**Product**
A six-axis painting robot in protective covers, travelling along a raised beam at the booth wall.

**Who needs it, and why**
We build coating lines for window and door makers. Their hand sprayers are hard to replace and work in solvent vapour.

**What it must do**
- Carry 5 kg on a tool flange to ISO 9409-1-50-4-M6.
- Reach 2.5 m from the arm's first upright axis to the wrist centre.
- Travel at least 3.8 m, at 0.5 m/s or more.
- Turn its three main arm joints at 90°/s or more.
- Land the spray pattern within 10 mm of the taught path, with the gun 250 mm from the work.

**What it must fit**
- Floor length: 6.2 m at most.
- Mass: 3,000 kg at most, without the control cabinet.
- The floor along the wall is extraction grating. Supports may stand only at the two ends and at mid-length.
- Between supports, 0.7 m above the floor stays clear of everything except the working arm.
- Supply: 400 V three-phase, 12.7 kW for all motors.

**Environment and standards**
- Solvent vapour and daily overspray, two shifts.
- ATEX category 2G, temperature class T4; IP65.
- Robot safety to ISO 10218-1, including mechanical limits on the main joints.
- The arm's covers come off without tools.

**Business**
- 40 robots a year.
- Making cost under €70,000, without the cabinet.
- The plants' own fitters do the servicing, so drives and wear parts must be catalogue items.
- The control cabinet is a separate project and stands outside the booth.

**Design reasoning**

**What the beam has to hold**

The gun weighs little; the arm that carries it is the load. I estimate the arm at 730 kg, with its centre 0.5 m in front of axis 1 at full stretch. Axis 1 stands 0.65 m in front of the rails, so the overturning moment is 730 × 9.81 × 1.15 = 8.2 kN m.

One beam or two? A second beam in front of the arm would take off the twist, but it would stand between the arm and the work. One of the same section also weighs about 710 kg, and 2,630 + 710 breaks the 3,000 kg limit. One beam then has to resist twist. A closed 300 × 300 × 16 box turns about 0.0004 rad at mid-length, or 1.3 mm at the stretched wrist. An I-beam of that height has well under a hundredth of the torsional stiffness.

The grating allows one support at mid-length. A 150 mm square post there cuts the sag under a 1 t carriage and arm from 0.6 mm to below 0.1 mm.

**Rails above and below**

Two size 45 rails could both sit on the beam's front face, but its flat part leaves only 166 mm between their centres, and each block would take about 25 kN. With one rail on top and one underneath, their middles are 378 mm apart and each of the four blocks takes about 11 kN sideways, against a 77 kN rating. I do not trust that side load to screw friction. The upper rail has a shoulder in front and the lower one a shoulder behind, because the arm pulls them that way.

Milling a 5 m weldment needs a very large machine, and the cost aim rules it out. The rail and rack seats are cast in steel-filled epoxy, 4 mm thick, against ground masters. The carriage gets its block seats the same way, while it stands on jack screws.

**A C-shaped carriage with the arm sunk into it**

The carriage has a 25 mm deck under the beam, a 20 mm bridge over it and two 15 mm cheeks. The deck ends 15 mm in front of the post, so it can pass.

The arm could stand on the deck by its foot, but that puts the shoulder 229 mm higher. Lowering the beam to compensate would leave less than 0.6 m under the carriage. Instead the base is held by a flange near its top and its lower chamber hangs through the deck. The lowest thing is the cable loop of the travel motor, at about 0.79 m.

The travel motor gives 7.7 N m through 15:1 to a 66 mm pinion: 3 kN after losses, which accelerates 1 t at 3 m/s². At 2,500 rpm it runs at 0.576 m/s.

The fitters must be able to buy that pinion, so it is a catalogue gear, bored and keyed to order. Its teeth press on the rack with about 600 MPa at 3 kN and 920 MPa at the drive's 7 kN peak. Plain C45 would not last under that; induction-hardened teeth bear about 1,100 MPa. The gear is 50 mm long and the shaft needs 59, so a 9 mm spacer with a slot for the key sits behind it.

**The three heavy joints**

Axis 2 decides the drives. With the arm level, the upper arm (160 kg at 0.45 m), elbow (71 kg at 1.1 m), wrist parts (23 kg at 2.2 m) and payload (5 kg at 2.7 m) need about 2.1 kN m. A 5.5 kW motor gives 17.5 × 171 × 0.8 = 2,390 N m, through a catalogue cycloidal reducer rated at 3.14 kN m. At 3,000 rpm that is 105°/s.

Axis 3 needs about 0.42 kN m and has 7.7 × 121 × 0.8 = 745 N m. Axis 1 is upright and carries no weight in torque; its 0.74 kN m only accelerates. Its reducer is hollow, so the harness passes through the middle. The motor's pinion is a catalogue gear of the same hardened kind, 17 mm wide, on a 21 mm spacer; 15 mm of it meets the reducer's centre gear, with about 710 MPa at peak torque. Each reducer has its own pair of angular-contact main bearings.

The motors add up to 5.5 + 3 × 2 + 3 × 0.4 = 12.7 kW at their shafts, which uses the whole supply before losses.

ISO 10218-1 asks for mechanical limits. A 42CrMo4 lug under the reducer's case screws carries polyurethane buffers, which meet a striker on the next link 1° past the range. Backwards, axis 2 stops on a round buffer on the turret's foot instead. I estimate 900 J for the stretched arm on axis 2, still to be tested.

**Wrist motors kept out of the spray**

Motors and gearboxes in the wrist would put 8.5 kg at the far end and need a purged housing in the spray itself. I put the three 400 W motors behind the forearm. Three nested tubes, 55, 35 and 22 mm across, run inside the 100 mm forearm to spur and mitre gears.

A 5 kg load centred 100 mm ahead of the flange loads axis 4 with about 11 N m and axis 5 with 9 N m. They are rated at 30 and 25.

Grinding the gear teeth would reduce play, but it costs more, and whether painting needs it is still open. The teeth run as hardened, with 0.16 mm of play in a spur mesh and 0.14 mm in a mitre mesh. That gives 0.15°, 0.4° and 1.0° on axes 4, 5 and 6.

Paint and air hoses stay outside the wrist, in a free loop. A hollow wrist would protect them, but it needs larger gears and makes a hose change slow.

**Electricity in solvent vapour**

The arm's motors are ordinary servos in chambers purged with air and then kept above booth pressure. The travel motor hangs in booth air, so it is a flameproof one. Sensors and the purge valve are intrinsically safe.

Cables arrive by an energy chain behind the beam. The power and signal cables enter the base through increased-safety glands; their circuits climb through axis 1 and continue in a conduit through the upper arm. Their plugs sit inside purged chambers. Only the intrinsically safe circuits have a plug in booth air.

**Making forty a year**

Base, turret and upper arm are sand castings in ductile iron. Forty sets a year repay patterns but not permanent moulds. They ask for draft, cores that can be held at their ends, and 3 mm of stock on machined faces. The upper arm's 14 mm wall sees only about 2 MPa from weight, so casting and stiffness set it. The elbow head rides 1 m out and is cast in A356 aluminium; iron would weigh over two and a half times as much.

Beam, legs and carriage are laser-cut or sawn S235, welded. The drive shafts' ends, the adapters and the forearm's ends are turned in S355; the shafts' seats are ground after welding. The wrist's gears are 16MnCr5, cut and case hardened. The domed covers over the shoulder motor and the wrist motors are spun aluminium, clamped by steel rings.

**Covers**

Antistatic cloth covers base, upper arm and forearm. Each closes along one seam with hook-and-loop tape and is tied with straps.

**Assembly and service**

The beam gets its cast seats, rails and rack first; legs, post and carriage follow. The arm is built separately, lowered through the deck on two M20 eye bolts and held by eight M20 screws from below. The glands follow, since they would not pass the deck. Gun and cloth come last.

Motor 1 lifts out through a hatch in the turret. The last 180 mm of each rail unscrews, so a 139 mm block can slide off. Reducers have grease nipples.

**Check against the brief**

- Payload 5 kg: not shown yet. Axis 2 has the least margin, 2.1 of 2.39 kN m, and that rests on estimated masses. Hoses, covers and the motor's heat in its closed chamber are still to be reckoned in; if they take the margin, axis 2 needs a larger motor.
- Tool flange: met, four M6 on a 50 mm circle, a 31.5 mm pilot and a 6 mm dowel hole.
- Reach: met, 0.3 + 1.0 + 1.5 = 2.8 m.
- Travel: met, 4.30 m between limit switches and 4.42 m between buffers, at 0.576 m/s.
- Main joints: met, 100, 100 and 120°/s.
- Pattern within 10 mm: to be tested. Play on axis 5 alone can take about 3.4 mm, 0.4° over 0.49 m, and the other joints add to it. Their sum, with the arm's bending, must be worked out first; if it is too much, the wrist's gears must be ground.
- Floor length: met, 5.62 m over the foot plates.
- Mass: open, on an estimate of 2,630 kg. The steelwork may come out some 200 kg heavier, which leaves only 170 kg; to be weighed. If it is over, the legs' plates must get thinner.
- Supports and clear height: met, two legs and one post, about 0.79 m.
- Supply: 400 V met, 12.7 kW open. With losses, all motors at full load draw more, so the cabinet must cap their total; that cap is still to be set.
- Category 2G, T4 and IP65: to be tested and certified.
- Two shifts in overspray: the life of reducers, wrist gears, hoses and cloth must still be worked out.
- ISO 10218-1: to be assessed, with the buffers tested at full speed.
- Covers without tools: met for the arm's wrapped covers, missed for the skirt round its base. The skirt on the carriage has four screws, which must become hand-turned ones.
- Catalogue drives and wear parts: missed in part. Motors, reducers, gearboxes, rails, the travel and turret pinions, bearings and shaft seals are catalogue items, but the wrist's gears, the flat gaskets and the cloth covers are our own parts. Each stop lug is also reamed together with its reducer, so a spare reducer needs its own lug. Before release, the buyer must accept these parts, and reducers with their lugs fitted, as spares from us; the model has no catalogue items in their place.
- Volume: the processes suit 40 a year.
- Cost: not costed, so €70,000 stays open until parts and work are priced, before release. Epoxy seats, unground gear teeth and outside hoses serve it.

Other trade-offs: the carriage limits axis 1 to −98° and +92°. The wrist has no hard stops, so the controller must keep its turns within the hose loop and the arm away from beam, carriage and wall. The model does not have these limits. We hand them to the cabinet project, and they are still to be set, at slow speed and with the hose fitted, before the robot runs at full speed.

design.py (build123d, millimetres) builds the pieces and their assembly, and ends with product, the parts list, where each made piece names the folder of its shop programs. Its other words: bodies: what moves as one, the first standing still; joins: how the copies of a body hold; joints: a tree, each at 0 in the pose drawn; stops: copies that meet at the end of a range; couples: gears, screws, belts and cables; springs: their two ends; cables: drawn only; order: each copy with the way it comes from, and how far; show: about six seconds of the product at work; stands: false if it is held, hung or bolted down; mounted: what a wall, door or bench holds; slings: cloth or cord fast to two bodies; bends: pressed aside as the other moves; yearly: how many are made in a year; spec: the ratings, loads, sizes and flows of such a product; drives: what moves each axis; tools: tool points with their payload. Part 1 of 6:

FILE: design.py
"""Six-axis painting robot in cloth covers, on the carriage of a raised travel beam."""

import functools
import math
from typing import NamedTuple

from build123d import *


# ================================================================ hole patterns
PX, NX, PY, NY, PZ, NZ = (1, 0, 0), (-1, 0, 0), (0, 1, 0), (0, -1, 0), (0, 0, 1), (0, 0, -1)
PITCH = {3: 0.5, 4: 0.7, 5: 0.8, 6: 1, 8: 1.25, 10: 1.5, 12: 1.75, 16: 2, 20: 2.5}
CLEARANCE = {3: 3.4, 4: 4.5, 5: 5.5, 6: 6.6, 8: 9, 10: 11, 12: 13.5, 16: 17.5, 20: 22}
CAP_HEAD = {3: (5.5, 2.5), 4: (7, 3), 5: (8.5, 4), 6: (10, 5), 8: (13, 6), 10: (16, 8), 12: (18, 10), 16: (24, 14), 20: (30, 17)}  # ISO 4762: head, key


class Holes(NamedTuple):
    """Like holes: their mouths, direction, drill and full depth; a thread, a reamed size, or a counterbore (d, height) above the mouth."""
    at: list
    along: tuple
    d: float
    depth: float
    thread: float = 0
    pitch: float = 0
    deep: float = 0
    ream: float = 0
    sink: tuple = ()


def tapped(m, at, along, deep, through=False, pitch=0, sink=()):
    pitch = pitch or PITCH[m]
    deep += 2.5 * pitch * through
    return Holes(at, along, round(m - pitch, 2), deep + 3 * pitch, m, pitch, deep, sink=sink)


def passing(m, at, along, length, sink=()):
    return Holes(at, along, CLEARANCE[m], length + 1, sink=sink)


def reamed(d, at, along, deep, spare=2):
    return Holes(at, along, d - (0.25 if d > 13 else 0.15), deep + spare, deep=deep, ream=d)


def polar(r, angle):
    return r * math.cos(math.radians(angle)), r * math.sin(math.radians(angle))


def circle_of(pcd, count, z, first=0.0, centre=(0, 0)):
    """Points on a bolt circle about an axis along z."""
    return [(centre[0] + x, centre[1] + y, z) for x, y in (polar(pcd / 2, first + k * 360 / count) for k in range(count))]


def circle_about_y(pcd, count, y, first=0.0, centre=(0, 0)):
    return [(x, y, z) for x, z, _ in circle_of(pcd, count, 0, first, centre)]


def circle_about_x(pcd, count, x, first=0.0, centre=(0, 0)):
    return [(x, y, z) for y, z, _ in circle_of(pcd, count, 0, first, centre)]


def row_of(count, pitch, middle=0.0):
    return [middle + (k - (count - 1) / 2) * pitch for k in range(count)]


def radial(r, angle, z, centre=(0, 0)):
    """Mouth and direction of a hole that points at an axis along z."""
    return circle_of(2 * r, 1, z, angle, centre), (*polar(-1, angle), 0)


def grease_port(at, along, length):
    """M10 x 1 for a nipple or a plug, drilled on into a gear room"""
    return tapped(10, at, along, 11, pitch=1)._replace(depth=length + 1)


def gauge_hole(at, along):
    """One on each link of a joint: where a two-pin gauge enters both, the encoder is zeroed"""
    return reamed(5, at, along, 6, 0.5)


# ================================================================ axes and pose
SHELF_Z = 1280
SHOULDER_Z = 1720
BASE_HEIGHT = 665  # base face to axis 2
SHOULDER_OFFSET = 300  # axis 1 to axis 2
UPPER_ARM = 1000
ELBOW_TO_WRIST = 1500  # slantwise
FOREARM_RISE = 100  # forearm's centre line above axis 3
FOREARM_Y = -135
FOREARM = round(math.sqrt(ELBOW_TO_WRIST**2 - FOREARM_RISE**2))
WRIST_OFFSET = 115  # axis 4 to axis 6
FLANGE_Z = 85  # axis 5 to the tool face
LEAN, DIP = 2, 32.5  # upper arm back from upright; forearm below level
ELBOW_ANGLE = -90 - DIP - LEAN  # from the stretched arm
TRAVEL_RANGE = (-1610, 2810)  # buffer to buffer
AXIS_1_RANGE = (-98, 92)  # on this carriage the upright ends the swing, a buffer's stroke further on
AXIS_2_RANGE = (-135, 90)
AXIS_3_RANGE = (-155, 155)  # from stretched, which is -65 to 245 from square
WRIST_RANGE = (-360, 360)
OVERRUN = 1  # degrees from the controller's limit to the hard stop
SLIP = 0.02  # small pilots are this much under size
PILOT = 0.2  # play of large pilots
GEAR_PILOT = 0.1  # where one sets a mesh
SHIM = 0.5  # mean thickness; chosen on assembly
PRESS = 0.02  # seats of pressed outer rings are this much under size
WELD_GAP = 0.1  # spigots in tubes
STOCK = 3  # on cast faces that are machined
DRAFT = math.tan(math.radians(1.5))
HEAD_BLEND, WRIST_BLEND = 12, 4


# ================================================================ bought drives
class Servo(NamedTuple):
    side: float
    corners: float
    pilot: float
    pcd: float
    screw: int
    flange: float
    shaft: float
    shaft_length: float
    end_thread: int
    key: tuple  # width, height, length
    stator: float
    brake: float
    encoder: float
    socket: float


SERVO_180 = Servo(180, 230, 114.3, 200, 12, 18, 35, 65, 8, (10, 8, 50), 165, 50, 30, 18)
SERVO_130 = Servo(130, 166, 110, 145, 8, 12, 22, 55, 6, (6, 6, 32), 155, 45, 30, 14)
SERVO_60 = Servo(60, 79, 50, 70, 5, 7, 14, 30, 5, (5, 5, 20), 95, 35, 25, 9)
SERVO_PILOT, SERVO_COLLAR = 3, 5  # heights above the flange
TERMINAL_BOX, TERMINAL_BOX_Z, GLAND_HEIGHT = (52, 70, 80), -150, 30  # of the flameproof travel motor
MOTOR_GLANDS = [(92, y, TERMINAL_BOX_Z) for y in row_of(2, 34)]  # power and brake, encoder
LARGE_DOWEL, SMALL_DOWEL = (10, 40), (8, 24)  # ISO 8734


class Reducer(NamedTuple):
    """Cycloidal reducer. z = 0 is the case flange's seat; the motor lies toward -z, the output toward +z."""
    od: float
    pcd: float
    screws: int
    screw: int
    flange: float
    body: float
    spigot: float
    link_face: float
    face: float
    output: float
    out_pcd: float
    out_screws: int
    out_screw: int
    bore: float
    adapter: float
    dowel: tuple
    grease_ways: tuple  # through the carrier


REDUCER_1 = Reducer(370, 340, 12, 12, 30, 316, 24, 70, 80, 260, 190, 9, 16, 80, 90, LARGE_DOWEL, (polar(115, 100),))
REDUCER_2 = Reducer(325, 304, 16, 12, 30, 284, 40, 70, 80, 245, 190, 12, 16, 56, 60, LARGE_DOWEL, ((0, -60), (0, 60)))
REDUCER_3 = Reducer(222, 206, 12, 8, 16, 190, 22, 46, 52, 160, 120, 9, 10, 38, 34, SMALL_DOWEL, ((0, -36), (0, 36)))
CABLE_TUBE, GREASE_WAY = (50, 44), 8  # the tube runs through reducer 1


def dowel_holes(r, at, along):
    return reamed(r.dowel[0], at, along, r.dowel[1] / 2 + 1, 0.5)


def link_dowel(r, z, along, side=1, centre=(0, 0)):
    """Between two screws of a reducer's output; it clocks the link."""
    return dowel_holes(r, circle_of(r.out_pcd, 1, z, side * 180 / r.out_screws, centre), along)


class Gearbox(NamedTuple):
    od: float
    length: float
    pilot: float
    pilot_height: float
    pcd: float
    screw: int
    shaft: float
    collar: float
    shaft_length: float
    end_thread: int
    key: tuple
    motor: Servo
    ratio: int


TRAVEL_GEARBOX = Gearbox(120, 150, 90, 20, 108, 8, 32, 24, 82, 12, (10, 8, 50), SERVO_130, 15)
WRIST_GEARBOX = Gearbox(60, 85, 40, 3, 52, 5, 14, 5, 30, 5, (5, 5, 20), SERVO_60, 12)
RATIO_1, RATIO_2, RATIO_3 = 35, 171, 121
SPUR_MODULE, RACK_MODULE, MITRE_MODULE = 1.5, 3, 2
BACKLASH, WRIST_BACKLASH, MITRE_BACKLASH = 0.1, 0.08, 0.07  # off each tooth; the flanks stay as hardened, so this also takes up what the quench moves


class Stop(NamedTuple):
    """Hard stop: a lug, dowelled to the reducer's case under its screws, carries the buffers; they meet a striker on the next link"""
    reducer: Reducer
    sides: tuple  # those of the lug that have a buffer
    lead: float  # degrees from the lug's middle to a buffer's face
    r: float  # of that face's middle
    buffer: tuple  # width, height, length
    lug: tuple  # underside and top, from the case's flange
    seat: float  # its thickness under the screws
    step: float  # radius to which it is that thin
    arc: tuple  # outer radius and half angle
    screws: tuple  # places, counted in screws of the case
    dowels: tuple


class Striker(NamedTuple):
    """A block on the link's face, in the shape of a sector"""
    radii: tuple
    half: float  # degrees
    r: float  # of its holes
    screws: tuple  # angles
    dowels: tuple


# At full speed the stretched arm, with its load, its rotor and its fall, brings 670, 900 and 190 J to axes 1, 2 and 3.
# Each buffer takes that within half its length (4 J/cm3), and no metal meets before. The drive trips on its following error.
STOP_1 = Stop(REDUCER_1, (1, -1), 54, 217, (70, 36, 76), (0, 38), 25, 185, (184, 42), (-1, 0, 1), (-1.25, -0.5, 0.5, 1.25))
STOP_2 = Stop(REDUCER_2, (1,), 15, 221, (90, 36, 80), (0, 38), 25, 163, (174, 51), (-2, -1, 0, 1, 2), (-1.5, -0.5, 0.5, 1.5))  # forward
STOP_3 = Stop(REDUCER_3, (1, -1), 18.5, 149, (50, 40, 30), (-20, 20), 20, 112, (118, 66), (-2, -1, 0, 1, 2), (-1.5, -0.5, 0.5, 1.5))
REAR_BUFFER = (80, 60, 12, 15)  # on the turret's foot, it stops the arm's back: diameter, height, thread, stud
LUG_1_ANGLE, LUG_2_ANGLE = -120, -180  # on the turret, about each axis
BUFFER_PLATE, LUG_GAP, LUG_LAND, STOP_FILLET = 4, 0.5, 12, 7.5
STOP_T, STOP_SINK, STOP_STEP = 38, (20, 26), (182, 25)  # the step passes the screw heads of reducer 1: radius, height


def striker_half(stop, span):
    """What the joint's range and a lug with two buffers leave of the circle."""
    return 180 - (span[1] - span[0]) / 2 - OVERRUN - stop.lead


STRIKER_1 = Striker((160, 252), striker_half(STOP_1, AXIS_1_RANGE), 180, (-13, 13), (-25, 25))
STRIKER_2 = Striker((176, 208), 25, 192, (-10, 10), (-20, 0, 20))
STRIKER_2_EAR = [(190, 0), (266, 0), (266, -16), (190, -60)]  # along and behind its face


def buffer_screws(size):
    return row_of(2, size[0] - 22)


def buffer_seat(stop, side):
    _, height, length = stop.buffer
    return Rot(0, 0, side * stop.lead) * Plane(origin=(stop.r, -side * length, stop.lug[1] - height / 2), x_dir=PX, z_dir=(0, side, 0)).location


def lug_places(r, steps, z):
    """On the case's bolt circle, counted in screws."""
    return [(*polar(r.pcd / 2, k * 360 / r.screws), z) for k in steps]


def lug_holes(stop):
    """The dowel holes are drilled and reamed through the lug into its reducer's flange; the two are marked and stay a pair."""
    r, ends = stop.reducer, {side: Plane(buffer_seat(stop, side)) for side in stop.sides}
    return {"case": passing(r.screw, lug_places(r, stop.screws, stop.seat), NZ, stop.seat),
            "dowels": reamed(r.dowel[0], lug_places(r, stop.dowels, stop.seat), NZ, stop.seat + r.dowel[1] / 2 + 1, 0.5),
            **{side: tapped(5, [tuple(end.from_local_coords((x, 0))) for x in buffer_screws(stop.buffer)], tuple(-end.z_dir), 9.5) for side, end in ends.items()}}


def striker_places(striker, angles, z, turn=0):
    return [(*polar(striker.r, turn + a), z) for a in angles]


def striker_holes(striker):
    seat = STOP_T - STOP_SINK[1]
    return [passing(12, striker_places(striker, striker.screws, seat), NZ, seat, STOP_SINK), reamed(LARGE_DOWEL[0], striker_places(striker, striker.dowels, STOP_T), NZ, STOP_T + 1)]


class Clip(NamedTuple):
    """Rubber-lined P-clip: the screw is on the origin, the hose runs along y on the -x side."""
    d: float
    offset: float


HOSE_D, CONDUIT_D = 22, 28
HOSE_CLIP, CONDUIT_CLIP = Clip(HOSE_D, 20), Clip(CONDUIT_D, 23)  # long legs: washer and screw go in past the loop
CLIP_W, CLIP_WALL, CLIP_LEGS, CLIP_SPACER, LONG_SPACER = 15, 2.8, 2.2, (6.4, 12, 0, 15), (6.4, 12, 0, 45)
EARTH_SPOT = 44
# Grease nipple DIN 71412 A, M10 x 1
GREASE_NIPPLE_D = 10  # thread, major diameter
GREASE_NIPPLE_DEEP = 5.5  # length of the thread
GREASE_NIPPLE_AF = 11  # hexagon, across flats
GREASE_NIPPLE_BODY = 3  # height of the hexagon
GREASE_NIPPLE_ANGLE = 0  # the head's lean from the thread's axis
GREASE_NIPPLE_Z = 3  # height at which the head's axis leaves the thread's
GREASE_NIPPLE_OUT = 0  # along the head's axis to its foot
GREASE_NIPPLE_HEAD = 6.5  # diameter of the head's bead, which the coupler grips

# ================================================================ beam and legs
BEAM_X, BEAM_Y, BEAM_Z = 730, 600, 1525  # middle of the box section
BEAM_W, BEAM_H, BEAM_WALL, BEAM_CORNER, BEAM_LENGTH = 300, 300, 16, 32, 5160
BEAM_FRONT, BEAM_BACK = BEAM_X - BEAM_W / 2, BEAM_X + BEAM_W / 2
BEAM_BOTTOM, BEAM_TOP = BEAM_Z - BEAM_H / 2, BEAM_Z + BEAM_H / 2
PLATE = 20
RAIL_X, RAIL_LENGTH, RAIL_W, RAIL_H, RAIL_SEAT = 650, 5085, 45, 38, 21  # size 45 profile rail
RAIL_STATIONS = row_of(49, 105)
RAIL_JOINT = sum(RAIL_STATIONS[1:3]) / 2  # the short length before it comes off, to let a block be changed
RAIL_HOLES = passing(12, [(0, y, RAIL_SEAT) for y in RAIL_STATIONS], NZ, RAIL_SEAT, (20, RAIL_H - RAIL_SEAT))
BLOCK_W, BLOCK_LENGTH, BLOCK_H, BLOCK_GRID, BLOCK_Y = 86, 139, 70, row_of(2, 60), row_of(2, 420)
BLOCK_HOLES = tapped(10, [(x, y, BLOCK_H) for x in BLOCK_GRID for y in BLOCK_GRID], NZ, 17)  # narrow block of size 45, ISO 12090-1
RAIL_STRIP = (24, 0.5)  # groove for the strip that covers the screws
# The welded beam is stress relieved and straightened to 2 mm. It is too long for the mill, so the seats of both rails and the rack, each with its shoulder,
# are cast on it in epoxy against ground masters that are set parallel within 0.03
PAD_W, SEAT_T, SEAT_SHOULDER = 70, 4, 7
PAD_T = PLATE - SEAT_T
PAD_HOLES = [tapped(12, [(0, y, PAD_T) for y in RAIL_STATIONS], NZ, PAD_T, True)]
RACK_TEETH, RACK_SIDE, RACK_X, RACK_Z = 530, 29, 545, 1295  # RACK_X: pitch line
RACK_LENGTH = RACK_TEETH * RACK_MODULE * math.pi
RACK_SCREW_X, RACK_STATIONS = 16, row_of(20, 250)
RACK_HOLES = passing(8, [(RACK_SCREW_X, y, 9) for y in RACK_STATIONS], PZ, RACK_SIDE - 9, (14, 9))
RACK_BAR = (30, 5000, 100)
RACK_BAR_X = BEAM_FRONT - RACK_BAR[0] / 2
RACK_BAR_HOLES = [tapped(8, [(RACK_X + RACK_SCREW_X - RACK_BAR_X, y, 0) for y in RACK_STATIONS], PZ, 18)]
LIFTING_LUG, LIFTING_EYE, LIFTING_X, LIFTING_Y = (70, 76, 15), 30, 710, row_of(2, 2800, BEAM_Y)  # for two shackles over the beam's centre of gravity
END_PLATE = (420, 340)
END_BOLTS = [(x, z) for x in row_of(2, 364, BEAM_X) for z in row_of(3, 120, BEAM_Z)]
END_DOWELS = [(END_BOLTS[0][0], BEAM_Z - 60), (END_BOLTS[-1][0], BEAM_Z + 60)]  # reamed through with the leg
END_PLATE_HOLES = [passing(16, [(x, z, PLATE) for x, z in END_BOLTS], NZ, PLATE), reamed(16, [(x, z, PLATE) for x, z in END_DOWELS], NZ, PLATE + 1)]
GUARD_X, GUARD_T, GUARD_LENGTH = 470, 2, 2576
HOOD_X, HOOD_Z = 725, 1830  # the guard runs on over the upper rail and its blocks, and ends in a drip edge
GUARD_PATH = [(HOOD_X, HOOD_Z - 20), (HOOD_X, HOOD_Z), (572, HOOD_Z), (GUARD_X, 1735), (GUARD_X, 1346), (GUARD_X + 20, 1346)]
GUARD_SCREWS = [(z, s) for z in (1445, 1630) for s in row_of(3, 1100, GUARD_LENGTH / 2)]
GUARD_POST, GUARD_POST_LENGTH = (20, 5), BEAM_FRONT - GUARD_X - GUARD_T
GUARD_ENDS = [BEAM_Y + 1 + GUARD_LENGTH, BEAM_Y - 1]
BRUSH_T, BRUSH_WALL, BRUSH_GRIP, BRUSH_GAP = 4, 1.5, 12, 2  # clipped on the guard's lip, it screens the rack and the lower rail down to the deck
TRAY_Z, TRAY_W, TRAY_LENGTH, TRAY_END = 1380, 160, 2600, 700  # tray of the energy chain
TRAY_PATH = [(BEAM_BACK, TRAY_Z + 110), (BEAM_BACK, TRAY_Z), (BEAM_BACK + TRAY_W, TRAY_Z), (BEAM_BACK + TRAY_W, TRAY_Z + 60)]
TRAY_SCREWS = [(TRAY_Z + 90, s) for s in row_of(5, 600, TRAY_LENGTH / 2)]
CHAIN_X, CHAIN_BRACKET, CHAIN_ROOM = BEAM_BACK + TRAY_W / 2, (130, 60, 48), (102, 36)
CHAIN_SCREWS = [(x, y) for x in row_of(2, 116) for y in row_of(2, 36)]
CHAIN_ANCHOR_Y, CHAIN_TOW_Y = BEAM_Y + CHAIN_BRACKET[1] / 2, 50  # the brackets on the tray and under the bridge
LEG_X, LEG_W, LEG_DEPTH, LEG_STOREY, LEG_T, TRESTLE_T = 620, 660, 160, 890, 8, 20
LEG_FRONT, LEG_BACK = LEG_X - LEG_W / 2, LEG_X + LEG_W / 2
LEG_Y = [BEAM_Y + side * (BEAM_LENGTH / 2 + PLATE + LEG_DEPTH / 2) for side in (1, -1)]
LEG_INSIDE = LEG_DEPTH - 2 * TRESTLE_T
TRESTLE_Z = 3 * PLATE + LEG_STOREY
LEG_TOP = TRESTLE_Z + LEG_STOREY
TRESTLE_PATH = [(LEG_BACK - LEG_T, LEG_TOP), (575, LEG_TOP), (458, 1735), (350, 1330), (LEG_FRONT, TRESTLE_Z)]
RIM_PATH = [*TRESTLE_PATH[:-1], (LEG_FRONT, TRESTLE_Z + 1.5)]
OPENING_D, OPENING_WALL, OPENINGS = 220, 5, [(595, 240), (595, 680)]
LEG_PLATE = (690, 260)
LEG_BOLTS = [(x, y) for x in row_of(2, 560) for y in row_of(2, 210)]
BUFFER_AT = (600, 1220)
TRESTLE_HOLES = [tapped(16, [(x, z, TRESTLE_T) for x, z in END_BOLTS], NZ, TRESTLE_T, True), tapped(12, [(*BUFFER_AT, TRESTLE_T)], NZ, TRESTLE_T, True),
                 reamed(16, [(x, z, TRESTLE_T) for x, z in END_DOWELS], NZ, TRESTLE_T + 1)]
POST_X, POST_SIDE, POST_WALL = 795, 150, 8
POST_LENGTH = BEAM_BOTTOM - 2 * PLATE
POST_PLATE = (170, 300)
POST_BOLTS = [(x, y) for x in row_of(2, 80) for y in row_of(2, 230)]
POST_PLATE_HOLES = [passing(10, [(x, y, 0) for x, y in POST_BOLTS], PZ, PLATE)]
BEAM_EARTH = (BEAM_BACK, TRAY_END + 80, TRAY_Z + 60)
BEAM_HOLES = [tapped(6, [tuple(Vector(BEAM_EARTH) - (BEAM_X, BEAM_Y, BEAM_Z))], NX, BEAM_WALL, True),
              tapped(10, [(POST_X - BEAM_X + x, y, -BEAM_H / 2) for x, y in POST_BOLTS], PZ, BEAM_WALL, True),
              tapped(6, [(BEAM_W / 2, TRAY_END - BEAM_Y - s, z - BEAM_Z) for z, s in TRAY_SCREWS], NX, BEAM_WALL, True),
              tapped(8, [(-BEAM_W / 2, end - BEAM_Y - s, z - BEAM_Z) for end in GUARD_ENDS for z, s in GUARD_SCREWS], PX, BEAM_WALL, True),
              *[tapped(12, [(RAIL_X - BEAM_X, y, side * BEAM_H / 2) for y in RAIL_STATIONS], (0, 0, -side), BEAM_WALL, True) for side in (1, -1)]]  # in line with the pads

# ================================================================ carriage
CARRIAGE_LENGTH, CHEEK_T, DECK_T, SKIN_T = 620, 15, 25, 4
CARRIAGE_INSIDE = CARRIAGE_LENGTH - 2 * CHEEK_T
# The welded carriage is stress relieved. It is too large for the mill, so its seats are cast on it in epoxy: the base's against a ground ring, and the blocks',
# each between two shoulders, against the blocks themselves while the carriage stands level on its jack screws
BLOCK_SEAT_T, BLOCK_SEAT_LENGTH, BLOCK_SHOULDER, JACK_SCREW = 5, 96, (12, 10), (10, 30)  # shoulder: width, height
DECK_Z, BASE_Z, BRIDGE_Z = SHELF_Z - DECK_T, SHELF_Z + SEAT_T, BEAM_TOP + PLATE + BLOCK_H + BLOCK_SEAT_T
HOOD_GAP, HOOK_BACK, HOOK_FOOT = 13, 850, BRIDGE_Z - 12  # the cheeks reach round the guard to the bridge
CHEEK_NOSE, DECK_BACK, CARRIAGE_BOTTOM, CARRIAGE_TOP = -70, 705, 1160, 1945
SKIN_PATH = [(570, CARRIAGE_TOP), (475, CARRIAGE_TOP), (372, 1815), (372, 1582), (247, SHELF_Z + 2)]
CHEEK_OUTLINE = [(CHEEK_NOSE, CARRIAGE_BOTTOM), (DECK_BACK, CARRIAGE_BOTTOM), (DECK_BACK, SHELF_Z), (GUARD_X - 10, SHELF_Z), (GUARD_X - 10, 1785),
                 (525, HOOD_Z + HOOD_GAP), (HOOD_X + HOOD_GAP, HOOD_Z + HOOD_GAP), (HOOD_X + HOOD_GAP, HOOK_FOOT), (HOOK_BACK, HOOK_FOOT), (HOOK_BACK, 1895), (800, CARRIAGE_TOP),
                 *SKIN_PATH[1:4], (246, SHELF_Z), (CHEEK_NOSE, SHELF_Z)]
DECK_OUTLINE = [(-255, -110), (CHEEK_NOSE, -CARRIAGE_INSIDE / 2), (DECK_BACK, -CARRIAGE_INSIDE / 2), (DECK_BACK, CARRIAGE_INSIDE / 2), (CHEEK_NOSE, CARRIAGE_INSIDE / 2), (-255, 110)]
BRIDGE_X = (590, 1045)  # top plate, which also draws the energy chain
CHAIN_HOLE, CHAIN_WINDOW = (CHAIN_X, 155), (125, 130)
DECK_CABLE_HOLES = [(425, -240), (425, -130)]
TRAVEL_TEETH = 22
TRAVEL_DRIVE = (RACK_X - TRAVEL_TEETH * RACK_MODULE / 2, 180)
GEARBOX_PLATE, GEARBOX_PLATE_T, MESH_SHIFT = (194, 150), 12, 2  # slides under the deck to set the mesh, and is tightened from below
GEARBOX_PLATE_SCREWS = [(x, y) for x in row_of(2, 160) for y in row_of(2, 110)]
GEARBOX_PLATE_HOLES = passing(8, circle_of(TRAVEL_GEARBOX.pcd, 4, GEARBOX_PLATE_T, 45), NZ, GEARBOX_PLATE_T)
DRIVE_OPENING = TRAVEL_GEARBOX.pcd + CAP_HEAD[8][0] + 2 * MESH_SHIFT + 1
OILER_BRUSH = 16
OILER_AT = (RACK_X - RACK_MODULE - OILER_BRUSH / 2, 20)
BASE_PCD, BASE_BOLTS = 440, 8  # eight M20 and two 16 dowels
BLOCK_BOLTS = [(RAIL_X + x, at + y) for at in BLOCK_Y for x in BLOCK_GRID for y in BLOCK_GRID]
DECK_HOLES = {"base": passing(20, circle_of(BASE_PCD, BASE_BOLTS, 0, 22.5), PZ, DECK_T),
              "dowels": reamed(16, circle_of(BASE_PCD, 2, 0, 90), PZ, DECK_T + 1),
              "blocks": passing(10, [(x, y, 0) for x, y in BLOCK_BOLTS], PZ, DECK_T),
              "jacks": tapped(JACK_SCREW[0], [(RAIL_X, y, 0) for y in BLOCK_Y], PZ, DECK_T, True),
              "lifting": tapped(12, [(120, y, 0) for y in row_of(2, 510)], PZ, DECK_T, True),  # for eye bolts DIN 580, with two in the bridge
              "gearbox": tapped(12, [(TRAVEL_DRIVE[0] + x, TRAVEL_DRIVE[1] + y, 0) for x, y in GEARBOX_PLATE_SCREWS], PZ, DECK_T, True),
              "oiler": tapped(20, [(*OILER_AT, 0)], PZ, DECK_T, True, 1.5)}
SWITCH_X, SWITCH_Y, SWITCH_LEAD = 800, row_of(2, 200), 60  # they meet their cams this far before the buffers
CAM_SIDE, CAM_WALL, CAM_LENGTH = 70, 4, 120
BRIDGE_EARTH = (CHAIN_X - 130, 265, PLATE)
BRIDGE_HOLES = [passing(10, [(x, y, PLATE) for x, y in BLOCK_BOLTS], NZ, PLATE), tapped(6, [BRIDGE_EARTH], NZ, 13),
                tapped(18, [(SWITCH_X, y, 0) for y in SWITCH_Y], PZ, PLATE, True, 1), tapped(6, [(CHAIN_X + x, CHAIN_TOW_Y + y, 0) for x, y in CHAIN_SCREWS], PZ, 14),
                tapped(JACK_SCREW[0], [(RAIL_X, y, PLATE) for y in BLOCK_Y], NZ, PLATE, True), tapped(12, [(780, y, PLATE) for y in BLOCK_Y], NZ, PLATE, True)]  # jack screws, eye bolts
SKIRT_X, SKIRT_BUTTONS = -25, [(-45, 1190), (-45, 1240)]
DECK_BUSH = [(48, -3, 2), (64, -3, 1), (64, 0), (56.4, 0), (56.4, DECK_T), (60, DECK_T), (56, DECK_T + 4), (48, DECK_T + 4, 2)]
CHEEK_HOLES = [tapped(5, [(x, z, CHEEK_T) for x, z in SKIRT_BUTTONS], NZ, CHEEK_T, True)]
TRAVEL_PINION_BACK, TRAVEL_PINION_TEETH = 33, (53, 83)  # from the gearbox's face; a catalogue gear, 30 wide and 50 long
# Turned outlines are rows of diameter, z and, where there is one, the chamfer at that corner.
TRAVEL_PINION = [(32, TRAVEL_PINION_BACK, 0.5), (52, TRAVEL_PINION_BACK, 1), (52, TRAVEL_PINION_TEETH[0]), (72, TRAVEL_PINION_TEETH[0]), (72, TRAVEL_PINION_TEETH[1]), (32, TRAVEL_PINION_TEETH[1], 0.5)]
TRAVEL_SPACER = [(32, TRAVEL_GEARBOX.collar, 0.5), (52, TRAVEL_GEARBOX.collar, 0.5), (52, TRAVEL_PINION_BACK, 0.5), (32, TRAVEL_PINION_BACK, 0.5)]

# ================================================================ base, z = 0 on its seat
TURRET_RISE = 215  # turret's foot to axis 2
TURRET_Z = SHOULDER_Z - TURRET_RISE
REDUCER_1_Z = TURRET_Z - REDUCER_1.adapter
GASKET_T, DOME_GASKET_T, BASE_LID_T = 1.5, 3, 12  # gaskets are drawn before their screws squeeze them by a fifth
BASE_FACE = SHOULDER_Z - BASE_HEIGHT - BASE_Z
BASE_RIM, BASE_TOP, BASE_SEAT = BASE_FACE + BASE_LID_T + GASKET_T, REDUCER_1_Z - REDUCER_1.link_face - BASE_Z, REDUCER_1_Z - REDUCER_1.face - BASE_Z
BASE_D, BASE_FLANGE, BASE_ROOF, BASE_PILOT, BASE_LID_PCD, BASE_LID_D = 480, 30, 18, 326, 292, 312
BASE_PARTING = BASE_FLANGE - 4
BASE_CASTING = [(0, BASE_ROOF), (250, BASE_ROOF, 10), (272, BASE_RIM - STOCK), (312, BASE_RIM - STOCK), (324, -30), (331, -22), (332, -STOCK), (484.5, -STOCK), (486, BASE_PARTING), (478, BASE_FLANGE),
                (402, BASE_FLANGE, 4), (400, BASE_TOP + STOCK), (254, BASE_TOP + STOCK), (252, BASE_SEAT + STOCK), (0, BASE_SEAT + STOCK)]
BASE_BORE = 48
CLAMP_PATH, CLAMP_T, CLAMP_W, CLAMP_SCREW_X = [(-66, 0), (-36, 0), (-17, 19), (-17, 44)], 2, 20, -55  # holds the harness at each end of axis 1
CLAMP_HOLES = passing(6, [(CLAMP_SCREW_X, CLAMP_T, CLAMP_W / 2)], NY, CLAMP_T)
PORT_Z, PORT_R, PORT_WALL, PORT_POCKET = -150, 143, 12, 17  # sunk, so that the base passes through the deck
PORT_ANGLES = {"power": -38, "signal": -10, "air": 13, "sensor": 34}
RECEPTACLES, RECEPTACLE_FLANGE, RECEPTACLE_HEIGHT = {"power": 40, "signal": 32, "sensor": 16}, 3, 16  # diameters of their barrels
GLANDS, GLAND_LENGTH = {"power": 18, "signal": 14}, 36  # these two cables come in whole, and are plugged inside the purged base
STOP_1_ANGLE, GAUGE_1_ANGLE, BASE_R, BASE_GREASE_Z = LUG_1_ANGLE + 180 + sum(AXIS_1_RANGE) / 2, -75, 201, 41
BASE_GREASE = Vector(REDUCER_1.grease_ways[0][0], -REDUCER_1.grease_ways[0][1])
BASE_HOLES = {"shelf": tapped(20, circle_of(BASE_PCD, BASE_BOLTS, 0, 22.5), PZ, BASE_FLANGE, True),
              "dowels": reamed(16, circle_of(BASE_PCD, 2, 0, 90), PZ, BASE_FLANGE + 1),
              "lid": tapped(6, circle_of(BASE_LID_PCD, 8, BASE_RIM, 22.5), PZ, 14),
              "output": Holes(circle_of(REDUCER_1.out_pcd, REDUCER_1.out_screws, BASE_SEAT), NZ, CLEARANCE[16], BASE_SEAT - BASE_ROOF + 1),
              "link dowel": link_dowel(REDUCER_1, BASE_SEAT, NZ, -1),
              "stop": tapped(12, striker_places(STRIKER_1, STRIKER_1.screws, BASE_TOP, STOP_1_ANGLE), NZ, 21),
              "stop dowels": dowel_holes(REDUCER_1, striker_places(STRIKER_1, STRIKER_1.dowels, BASE_TOP, STOP_1_ANGLE), NZ),
              "lifting": tapped(12, circle_of(360, 2, BASE_TOP, -30), NZ, 23),  # for eye bolts DIN 580, to handle the base alone
              "gauge": gauge_hole(*radial(BASE_R, GAUGE_1_ANGLE, BASE_TOP - 10)),
              "grease": grease_port([tuple(BASE_GREASE.normalized() * BASE_R + (0, 0, BASE_GREASE_Z))], tuple(-BASE_GREASE.normalized()), BASE_R - BASE_GREASE.length),
              "grease way": Holes([tuple(BASE_GREASE + (0, 0, BASE_SEAT))], NZ, GREASE_WAY, BASE_SEAT - BASE_GREASE_Z),
              "clamp": tapped(6, [(CLAMP_SCREW_X, 0, BASE_ROOF)], PZ, 10)}
PORT_SEATS = {name: Rot(0, 0, angle) * Plane(origin=(PORT_R, 0, PORT_Z), x_dir=PY, z_dir=PX).location for name, angle in PORT_ANGLES.items()}
AIR_PORT = tapped(16, *radial(PORT_R, PORT_ANGLES["air"], PORT_Z), PORT_WALL, True, 1.5, (32, PORT_POCKET))


def receptacle_holes(d):
    return passing(4, circle_of(d + 12, 4, RECEPTACLE_FLANGE, 45), NZ, RECEPTACLE_FLANGE)


def receptacle_port(name):
    """Its pocket and bore, and the threads round it."""
    d, seat = RECEPTACLES[name], Plane(PORT_SEATS[name])
    at, along = radial(PORT_R, PORT_ANGLES[name], PORT_Z)
    return [Holes(at, along, d - 4, PORT_WALL + 1, sink=(d + 24, PORT_POCKET)),
            tapped(4, [tuple(seat.from_local_coords(p[:2])) for p in receptacle_holes(d).at], along, PORT_WALL, True)]


# Plug strips: the sockets' cores leave at the first place, and each of the others has a coded, latching plug that is slim enough to pass the ports.
STRIP_PITCH, STRIP_BODY, STRIP_PLUG, STRIP_FOOT = 12, (24, 18), (10, 18, 12), 4
BASE_PLUGS, ARM_PLUGS = 6, 4


def strip_places(plugs):
    return row_of(plugs + 1, STRIP_PITCH)


def strip_holes(plugs):
    return passing(4, [(x, 0, STRIP_FOOT) for x in row_of(2, (plugs + 2) * STRIP_PITCH)], NZ, STRIP_FOOT)


def strip_threads(place, plugs):
    seat = Plane(place)
    return tapped(4, [tuple(seat.from_local_coords(p[:2])) for p in strip_holes(plugs).at], tuple(-seat.z_dir), 7.1)


BASE_STRIPS = {name: Rot(0, 0, angle) * Pos(76, 0, BASE_LID_T) for name, angle in (("power", -80), ("signal", -5))}
VALVE_AT, PRESSURE_SWITCH_AT, VALVE_SCREWS = (-20, 70), (-60, -50), row_of(2, 44)
BASE_LID_HOLES = {"rim": passing(6, circle_of(BASE_LID_PCD, 8, 0, 22.5), PZ, BASE_LID_T),
                  "units": tapped(4, [(x + dx, y, BASE_LID_T) for x, y in (VALVE_AT, PRESSURE_SWITCH_AT) for dx in VALVE_SCREWS], NZ, 7.1),
                  **{name: strip_threads(place, BASE_PLUGS) for name, place in BASE_STRIPS.items()},
                  "reference": Holes([(*PRESSURE_SWITCH_AT, BASE_LID_T)], NZ, 4, BASE_LID_T + 1)}  # booth pressure for the switch

# ================================================================ motor adapters, in their reducers' coordinates
CENTRE_TEETH, PINION_1_TEETH = 96, 28
MOTOR_1_OFFSET = SPUR_MODULE * (CENTRE_TEETH + PINION_1_TEETH) / 2
CENTRE_GEAR_Z = (-56, -36)
PINION_1_BACK, PINION_1_FACE = 26, (39, 56)  # from the motor's flange; a catalogue gear, 17 wide and 30 long
PINION_1 = [(22, PINION_1_BACK, 0.5), (35, PINION_1_BACK, 0.5), (35, PINION_1_FACE[0]), (45, PINION_1_FACE[0]), (45, PINION_1_FACE[1]), (22, PINION_1_FACE[1], 0.5)]
SPACER_1 = [(22, SERVO_COLLAR, 0.5), (35, SERVO_COLLAR, 0.5), (35, PINION_1_BACK, 0.5), (22, PINION_1_BACK, 0.5)]
ADAPTER_1_FLOOR = -72
TUBE_SEAL = (CABLE_TUBE[0], 65, 8)
ADAPTER_1 = [(TUBE_SEAL[1], -REDUCER_1.adapter, 1), (REDUCER_1.od, -REDUCER_1.adapter, 1), (REDUCER_1.od, 0, 1), (REDUCER_1.body + GEAR_PILOT, 0, 1), (REDUCER_1.body + GEAR_PILOT, -26), (304, -26),
             (304, ADAPTER_1_FLOOR), (54, ADAPTER_1_FLOOR, 1), (54, TUBE_SEAL[2] - REDUCER_1.adapter), (TUBE_SEAL[1], TUBE_SEAL[2] - REDUCER_1.adapter)]
ADAPTER_1_HOLES = {"case": passing(12, circle_of(REDUCER_1.pcd, REDUCER_1.screws, -REDUCER_1.adapter), PZ, REDUCER_1.adapter),
                   "motor": tapped(8, circle_of(SERVO_130.pcd, 4, -REDUCER_1.adapter, 45, (0, MOTOR_1_OFFSET)), PZ, 10.5),
                   "clamp and earth": tapped(6, [(side * CLAMP_SCREW_X, 0, -REDUCER_1.adapter) for side in (1, -1)], PZ, 11),
                   "dowels": reamed(10, circle_of(REDUCER_1.pcd, 2, -REDUCER_1.adapter, -45), PZ, 12),
                   "gauge": gauge_hole(*radial(REDUCER_1.od / 2, -GAUGE_1_ANGLE, -12)),
                   "grease": grease_port(*radial(REDUCER_1.od / 2, 45, -50), 34)}
SHOULDER_BORE, ELBOW_BORE, ADAPTER_SPIGOT = 250, 180, 10


def adapter_outline(r, motor, spigot):
    back, floor = -r.adapter - ADAPTER_SPIGOT, -r.spigot - 2
    seat, bore = r.body + GEAR_PILOT, motor.pilot + GEAR_PILOT / 2
    return [(bore, back, 1), (spigot - PILOT, back, 1), (spigot - PILOT, -r.adapter), (r.od, -r.adapter, 1), (r.od, 0, 1), (seat, 0, 1), (seat, floor), (bore, floor, 1)]


def adapter_holes(r, motor):
    return [passing(r.screw, circle_of(r.pcd, r.screws, -r.adapter), PZ, r.adapter),
            tapped(motor.screw, circle_of(motor.pcd, 4, -r.adapter - ADAPTER_SPIGOT, 45), PZ, r.adapter + ADAPTER_SPIGOT - r.spigot - 2, True)]


ADAPTER_2, ADAPTER_2_HOLES = adapter_outline(REDUCER_2, SERVO_180, SHOULDER_BORE), adapter_holes(REDUCER_2, SERVO_180)
ADAPTER_3, ADAPTER_3_HOLES = adapter_outline(REDUCER_3, SERVO_130, ELBOW_BORE), adapter_holes(REDUCER_3, SERVO_130)
ELBOW_EARTH = tapped(6, [(-77, 0, -REDUCER_3.adapter - ADAPTER_SPIGOT)], PZ, 11)
MOTOR_1_SEAT = SERVO_130.pilot + GEAR_PILOT

# ================================================================ turret, z = 0 under its foot
AXIS_2 = (-SHOULDER_OFFSET, TURRET_RISE)
TURRET_WALL, TURRET_R, TURRET_FOOT, FOOT_R = 16, 195, 28, 200
TURRET_ROWS = [(58, 198, 256), (0, 200, 260), (-200, 150, 250)]  # y, shoulder radius, height at the rear
REDUCER_2_Y = 30
SHOULDER_SEAT_Y, SHOULDER_RIM_Y, WINDOW_Y = REDUCER_2_Y - REDUCER_2.adapter, -205, 64
SHOULDER_RECESS, SHOULDER_SEAT, MOTOR_TUNNEL, SHOULDER_RIM = 344, 330, 242, 292
FOOT_OPENING = [(-74, 0), (-70, -146), (-55, -161), (55, -161), (70, -146), (74, 0), (72, 22), (56, 36), (-56, 36), (-72, 22)]
WINDOW_AT, WINDOW, TURRET_LID, TURRET_LID_T = (40, 150), (196, 146), (244, 194), 10
LID_SCREWS = [(x, y) for x in row_of(3, 108) for y in row_of(3, 84) if x or y]
SHOULDER_COVER_PCD, DOME_SCREWS = 270, 16
# Motor 1 lifts out through a hatch in the sloping back; the core forms its seat.
HATCH, HATCH_T, HATCH_GASKET_T = Pos(0, 0, 306) * Rot(0, 12, 0), 4, 4
HATCH_OUTLINE = [(-96, 0), (-92, -152), (-62, -182), (62, -182), (92, -152), (96, 0), (94, 30), (66, 57), (-66, 57), (-94, 30)]
HATCH_SCREWS = [(side * x, y) for x, y in ((45, 47), (85, 10), (84, -65), (83, -140), (45, -172)) for side in (1, -1)]
TURRET_PORT = Holes([(-250, -100, 9)], PZ, 25, 46, sink=(50, 8))
GLAND_SCREWS = row_of(2, 41)
HATCH_THREADS = tapped(6, [tuple((HATCH * Pos(*at)).position) for at in HATCH_SCREWS], tuple(-Plane(HATCH).z_dir), 10.5)
TURRET_HOLES = {"foot": tapped(12, circle_of(REDUCER_1.pcd, REDUCER_1.screws, 0), PZ, TURRET_FOOT + 2, True),
                "dowels": reamed(10, circle_of(REDUCER_1.pcd, 2, 0, 45), PZ, 13),
                "reducer": tapped(12, circle_about_y(REDUCER_2.pcd, REDUCER_2.screws, SHOULDER_SEAT_Y, 0, AXIS_2), NY, 23),
                "lid": tapped(6, [(WINDOW_AT[0] + x, WINDOW_Y, WINDOW_AT[1] + z) for x, z in LID_SCREWS], NY, 12.5),
                "cover": tapped(6, circle_about_y(SHOULDER_COVER_PCD, DOME_SCREWS, SHOULDER_RIM_Y, 180 / DOME_SCREWS, AXIS_2), PY, 15),
                "port": tapped(4, [tuple(Vector(TURRET_PORT.at[0]) + (x, 0, 0)) for x in GLAND_SCREWS], PZ, 10),
                "clips": tapped(6, [(-273, 8, 7), (-226, 8, 7)], PZ, 13, sink=(14, 4)),  # conduit, hose
                "earth": tapped(6, [(-250, -47, 8)], PZ, 11, sink=(EARTH_SPOT, 4)),
                "gauge": gauge_hole([(AXIS_2[0] - 199, 40, AXIS_2[1])], PX)}
REAR_SEAT, REAR_BOSS = Plane(Pos(41, 153, 37.5) * Rot(-1.5, -9, 0)), [(-4, 50), (132, 50), (128, FOOT_R), (0, FOOT_R)]  # square to the arm's back at half the stroke
REAR_PAD = Plane(Pos(0, 153, 44.5) * Rot(-1.5, 0, 0))  # behind the buffer the boss is level, for the vise
# Two eye bolts DIN 580 M20 carry the whole arm; it hangs level with axis 2 at 35 and axis 3 at 145. They come out before it runs.
LIFTING_BOSSES, LIFTING_BOSS = [(AXIS_2[0], -20, 419), (128, 20, 287)], (46, 52)  # x, y and top; width and depth
LIFTING_SEATS = [Plane(origin=(x, y, z - DRAFT * abs(y)), z_dir=(0, math.copysign(DRAFT, y), 1)) for x, y, z in LIFTING_BOSSES]
TURRET_TOP_THREADS = [tapped(REAR_BUFFER[2], [tuple(REAR_SEAT.origin)], tuple(-REAR_SEAT.z_dir), 18),
                      *[tapped(20, [tuple(seat.origin)], tuple(-seat.z_dir), 32, through) for seat, through in zip(LIFTING_SEATS, (True, False))]]


class Dome(NamedTuple):
    """A spun cover: z = 0 is its crown, the flange's seat lies at height."""
    d: float
    height: float
    corner: float
    flange: float
    pcd: float
    screw: int


DOME_T, DOME_BEND, DOME_RING_T = 2, 3, 6  # a steel ring under the screws presses the soft flange evenly on its gasket
SHOULDER_COVER = Dome(246, 85, 60, SHOULDER_RIM - 2, SHOULDER_COVER_PCD, 6)
BOARD, BOARD_T, STANDOFF = (80, 50), 1.6, 8
BOARD_SCREWS = [(x, y) for x in row_of(2, 70) for y in row_of(2, 40)]
BOARD_SOCKETS = [(-8, -14), *[(x, 12) for x in row_of(4, 14, -4)]]  # release lines, four brakes
TURRET_BOARD_AT, TURRET_VENT_AT, TURRET_STRIP = (45, 35), (30, -45), Pos(-55, 0, TURRET_LID_T) * Rot(0, 0, 90)
TURRET_LID_HOLES = [passing(6, [(x, y, TURRET_LID_T) for x, y in LID_SCREWS], NZ, TURRET_LID_T),
                    tapped(3, [(TURRET_BOARD_AT[0] + x, TURRET_BOARD_AT[1] + y, TURRET_LID_T) for x, y in BOARD_SCREWS], NZ, 5), strip_threads(TURRET_STRIP, ARM_PLUGS)]
TURRET_VENT, HEAD_VENT, VENT_STUDS, VENT_SENSOR = 32, 16, (16, 7), 10

# ================================================================ upper arm: x from axis 2 to axis 3, z along them
ARM_PARTING, ARM_WALL, ARM_CHAMFER = 138, 14, 26
ARM_ROWS = [(0, -188, 188, 104, 232), (400, -145, 95, 104, 222), (700, -130, 85, 81, 184), (UPPER_ARM, -98, 92, 81, 178)]  # x, front, back, inner, outer
REDUCER_3_T = 166  # from the forearm's plane
LOWER_FACE, LOWER_SEAT = REDUCER_2_Y + REDUCER_2.link_face, REDUCER_2_Y + REDUCER_2.face
UPPER_FACE, UPPER_SEAT = FOREARM_Y + REDUCER_3_T + REDUCER_3.link_face, FOREARM_Y + REDUCER_3_T + REDUCER_3.face
ARM_HUBS = [(0, 390, LOWER_FACE, 238, 330, 142), (UPPER_ARM, 242, UPPER_FACE, 182, 196, 107)]  # x, diameter, inner face, outer face, pocket, its floor
ARM_NECKS = [(150, 240, 178), (840, 920, 138)]  # cable ways from the pockets into the hollow: from, to, z
ARM_NECK, ARM_TIP = (90, 50), UPPER_ARM + 172  # the gate is milled off at the tip
ARM_EAR, ARM_FACES = (UPPER_ARM + 132, 90, UPPER_FACE, 152), (436, 246)  # the ear carries the elbow's striker: x, diameter, inner and outer face; faced diameters
ELBOW_STRIKER = (125, 171)  # cast on the ear: from and to, beyond axis 3
ELBOW_STRIKER_ROWS = [(27, -0.8, -0.8), (70, 0, 0), (75, 0.2, 2)]  # z, and how far ends and flanks stand out there
ARM_LAND = [(100, 0), *[polar(215, a) for a in range(-32, 29, 12)]]  # under the shoulder's striker
STOP_2_ANGLE = LUG_2_ANGLE + STOP_2.lead - AXIS_2_RANGE[0] + OVERRUN + STRIKER_2.half
ARM_DRAINS, ARM_DRAIN_Y = [(300, 104, 226), (780, 81, 184)], (-70, 30)  # x, inner and outer face; they also hold it for machining

ARM_HOLES = {"shoulder": passing(16, circle_of(REDUCER_2.out_pcd, REDUCER_2.out_screws, LOWER_SEAT + 30), NZ, 30, (28, 3)),
             "elbow": passing(10, circle_of(REDUCER_3.out_pcd, REDUCER_3.out_screws, UPPER_SEAT + 22, 0, (UPPER_ARM, 0)), NZ, 22, (20, 3)),
             "outer drains": Holes([(x, y, z) for x, _, z in ARM_DRAINS for y in ARM_DRAIN_Y], NZ, 8, 24),
             "inner drains": Holes([(x, y, z) for x, z, _ in ARM_DRAINS for y in ARM_DRAIN_Y], PZ, 8, 24),
             "shoulder dowel": link_dowel(REDUCER_2, LOWER_SEAT, PZ), "elbow dowel": link_dowel(REDUCER_3, UPPER_SEAT, PZ, centre=(UPPER_ARM, 0)),
             "shoulder stop": tapped(12, striker_places(STRIKER_2, STRIKER_2.screws, LOWER_FACE, STOP_2_ANGLE), PZ, 21),
             "shoulder stop dowels": dowel_holes(REDUCER_2, striker_places(STRIKER_2, STRIKER_2.dowels, LOWER_FACE, STOP_2_ANGLE), PZ),
             "lifting": tapped(12, [(ARM_TIP, 0, 132)], NX, 23),  # for an eye bolt DIN 580: the arm hangs upright, as it is fitted
             **{f"{name} grease": grease_port([(hub[0] + x, y, hub[5]) for x, y in r.grease_ways], NZ, hub[5] - seat)
                for name, hub, r, seat in zip(("shoulder", "elbow"), ARM_HUBS, (REDUCER_2, REDUCER_3), (LOWER_SEAT, UPPER_SEAT))},
             "shoulder gauge": gauge_hole(*radial(ARM_HUBS[0][1] / 2, -90, LOWER_FACE + 12)),  # arm upright
             "elbow gauge": gauge_hole(*radial(ARM_HUBS[1][1] / 2 - 1, 90, UPPER_FACE + 12, (UPPER_ARM, 0))),  # forearm square to it
             "lower conduit clip": tapped(6, [(135, CONDUIT_CLIP.offset, LOWER_SEAT + 30)], NZ, 13, sink=(20, 3)),
             "upper conduit clip": tapped(6, [(UPPER_ARM - 30, CONDUIT_CLIP.offset, UPPER_SEAT + 22)], NZ, 13, sink=(20, 3)),
             "lower hose clip": tapped(6, [(178, HOSE_CLIP.offset, ARM_HUBS[0][3])], NZ, 10),
             "upper hose clip": tapped(6, [(UPPER_ARM - 106, 2, ARM_HUBS[1][3])], NZ, 10),
             "earth": tapped(6, [(0, -135, LOWER_SEAT + 30)], NZ, 11, sink=(EARTH_SPOT, 3))}

# ================================================================ elbow head: origin on axis 3, x along the forearm, y up from it
BARREL_D, BARREL_ROOM, HEAD_FRONT, HEAD_BACK, HEAD_PILOT = 256, 224, 110, -120, 220
HEAD_MOUTH, HEAD_PILOT_DEPTH = HEAD_PILOT - 2 * STOCK, 30
DRUM_D, DRUM_ROOM, DRUM_NEAR, DRUM_FAR = 234, 174, -140, REDUCER_3_T - REDUCER_3.adapter
GEARCASE_PCD, GEARCASE_SCREWS, ELBOW_CAP_PCD = 238, 12, 200
HEAD_COVER = Dome(224, 145, 70, BARREL_D, 241, 5)
GLAND_ANGLE, GLAND_R, GLAND_T, GLAND_TURN = 190, 110, -108, 20
HEAD_HOLES = {"front": tapped(8, circle_about_x(GEARCASE_PCD, GEARCASE_SCREWS, HEAD_FRONT, 15, (FOREARM_RISE, 0)), NX, 15),
              "back": tapped(5, circle_about_x(HEAD_COVER.pcd, DOME_SCREWS, HEAD_BACK, 180 / DOME_SCREWS, (FOREARM_RISE, 0)), PX, 12),
              "reducer": tapped(8, circle_of(REDUCER_3.pcd, REDUCER_3.screws, DRUM_FAR), NZ, 17),
              "cap": tapped(5, circle_of(ELBOW_CAP_PCD, 8, DRUM_NEAR), PZ, 12),
              "gauge": gauge_hole(*radial(DRUM_D / 2 - 2, 180, 98))}
HEAD_PORT = Holes([(*polar(GLAND_R, GLAND_ANGLE), GLAND_T)], (*polar(-1, GLAND_ANGLE), 0), 25, 26, sink=(50, 16))
HEAD_PORT_SCREWS = tapped(4, [tuple(Vector(HEAD_PORT.at[0]) + Vector(*polar(across, GLAND_ANGLE - 90), z)) for z, across in (polar(s, GLAND_TURN) for s in GLAND_SCREWS)], HEAD_PORT.along, 10)
ELBOW_CAP_FLOOR = 10
ELBOW_CAP = [(0, ELBOW_CAP_FLOOR), (150, ELBOW_CAP_FLOOR), (170, 0), (224, 0, 0.5), (224, 6, 2), (184, 6), (160, 17), (124, 17), (112, 24), (0, 24)]
HEAD_STRIP = Pos(0, 42, ELBOW_CAP_FLOOR) * Rot(180, 0, 0)
ELBOW_CAP_HOLES = {"rim": passing(5, circle_of(ELBOW_CAP_PCD, 8, 6), NZ, 6), "board": tapped(3, [(x, y, ELBOW_CAP_FLOOR) for x, y in BOARD_SCREWS], PZ, 6),
                   "strip": strip_threads(HEAD_STRIP, ARM_PLUGS),
                   "plug": tapped(24, circle_of(80, 1, ELBOW_CAP[-1][1], -65), NZ, ELBOW_CAP[-1][1] - ELBOW_CAP_FLOOR, True, 1.5)}  # for the leak test

# ================================================================ forearm: z along it from above axis 3, x up
SMALL_BEARING, MIDDLE_BEARING, LARGE_BEARING, FLANGE_BEARING = (12, 24, 6), (35, 47, 7), (60, 78, 10), (15, 35, 11)
ROLL_SHAFT = 15
SHAFT_BEARING, IDLER_BEARING = (ROLL_SHAFT, 28, 7), (ROLL_SHAFT, 32, 9)
LARGE_SEAT = LARGE_BEARING[1] - PRESS
GEARCASE_SEAL, SPINDLE_SEAL, WRIST_SEAL, FLANGE_SEAL = (60, 80, 8), (70, 85, 8), (65, 85, 8), (25, 40, 7)
# Each gear on the wrist's shafts has two opposite keys, as high as the hollow shafts allow; at peak torque they bear 85, 50 and 85 MPa on axes 4, 5 and 6.
SMALL_KEY, MIDDLE_KEY, LARGE_KEY, KEY_PAIR = (5, 5, 12), (6, 6, 25), (6, 6, 14), (0, 180)  # DIN 6885 B, A and A
SMALL_KEY_SEAT = (*SMALL_KEY[:2], 2 * SMALL_KEY[2] + SMALL_KEY[0])  # centred on the shaft's tip, so open at that end
KEY_DEPTH = {5: 3, 6: 3.5, 10: 5}  # in the shaft
MOTOR_PLATE_Z, GEARCASE_BACK, GEARCASE_FRONT, GEARCASE_NOSE, CONE_FRONT = 72, 86, 182, 190, 272
SPUR_CENTRES, BEARING_RELIEF, PINION_SEAT = 75, 21, SMALL_BEARING[2] + 0.2


class Stage(NamedTuple):
    angle: float
    wheel: int
    pinion: int
    face: tuple


STAGES = {4: Stage(45, 80, 20, (150, 165)), 5: Stage(-20, 75, 25, (119, 134)), 6: Stage(-85, 70, 30, (97, 110))}
PINION_CENTRES = {axis: polar(SPUR_CENTRES, stage.angle) for axis, stage in STAGES.items()}
PINION_FLOORS = {axis: stage.face[1] + 3 for axis, stage in STAGES.items()}  # where the outboard bearings begin
PINION_POCKETS = {axis: SPUR_MODULE * (stage.pinion + 2) + 5 for axis, stage in STAGES.items()}
PINION_ROOT, PINION_SOCKET = MOTOR_PLATE_Z + WRIST_GEARBOX.collar, 26
PLATE_SCREWS = [polar(94, a) for a in (12.5, 85, 135, 180, 228, 307.5)]
PLATE_DOWELS = [polar(90, a) for a in (110, 245)]
MOTOR_PLATE = [(0, MOTOR_PLATE_Z), (210, MOTOR_PLATE_Z, 1), (210, GEARCASE_BACK, 0.5), (0, GEARCASE_BACK)]
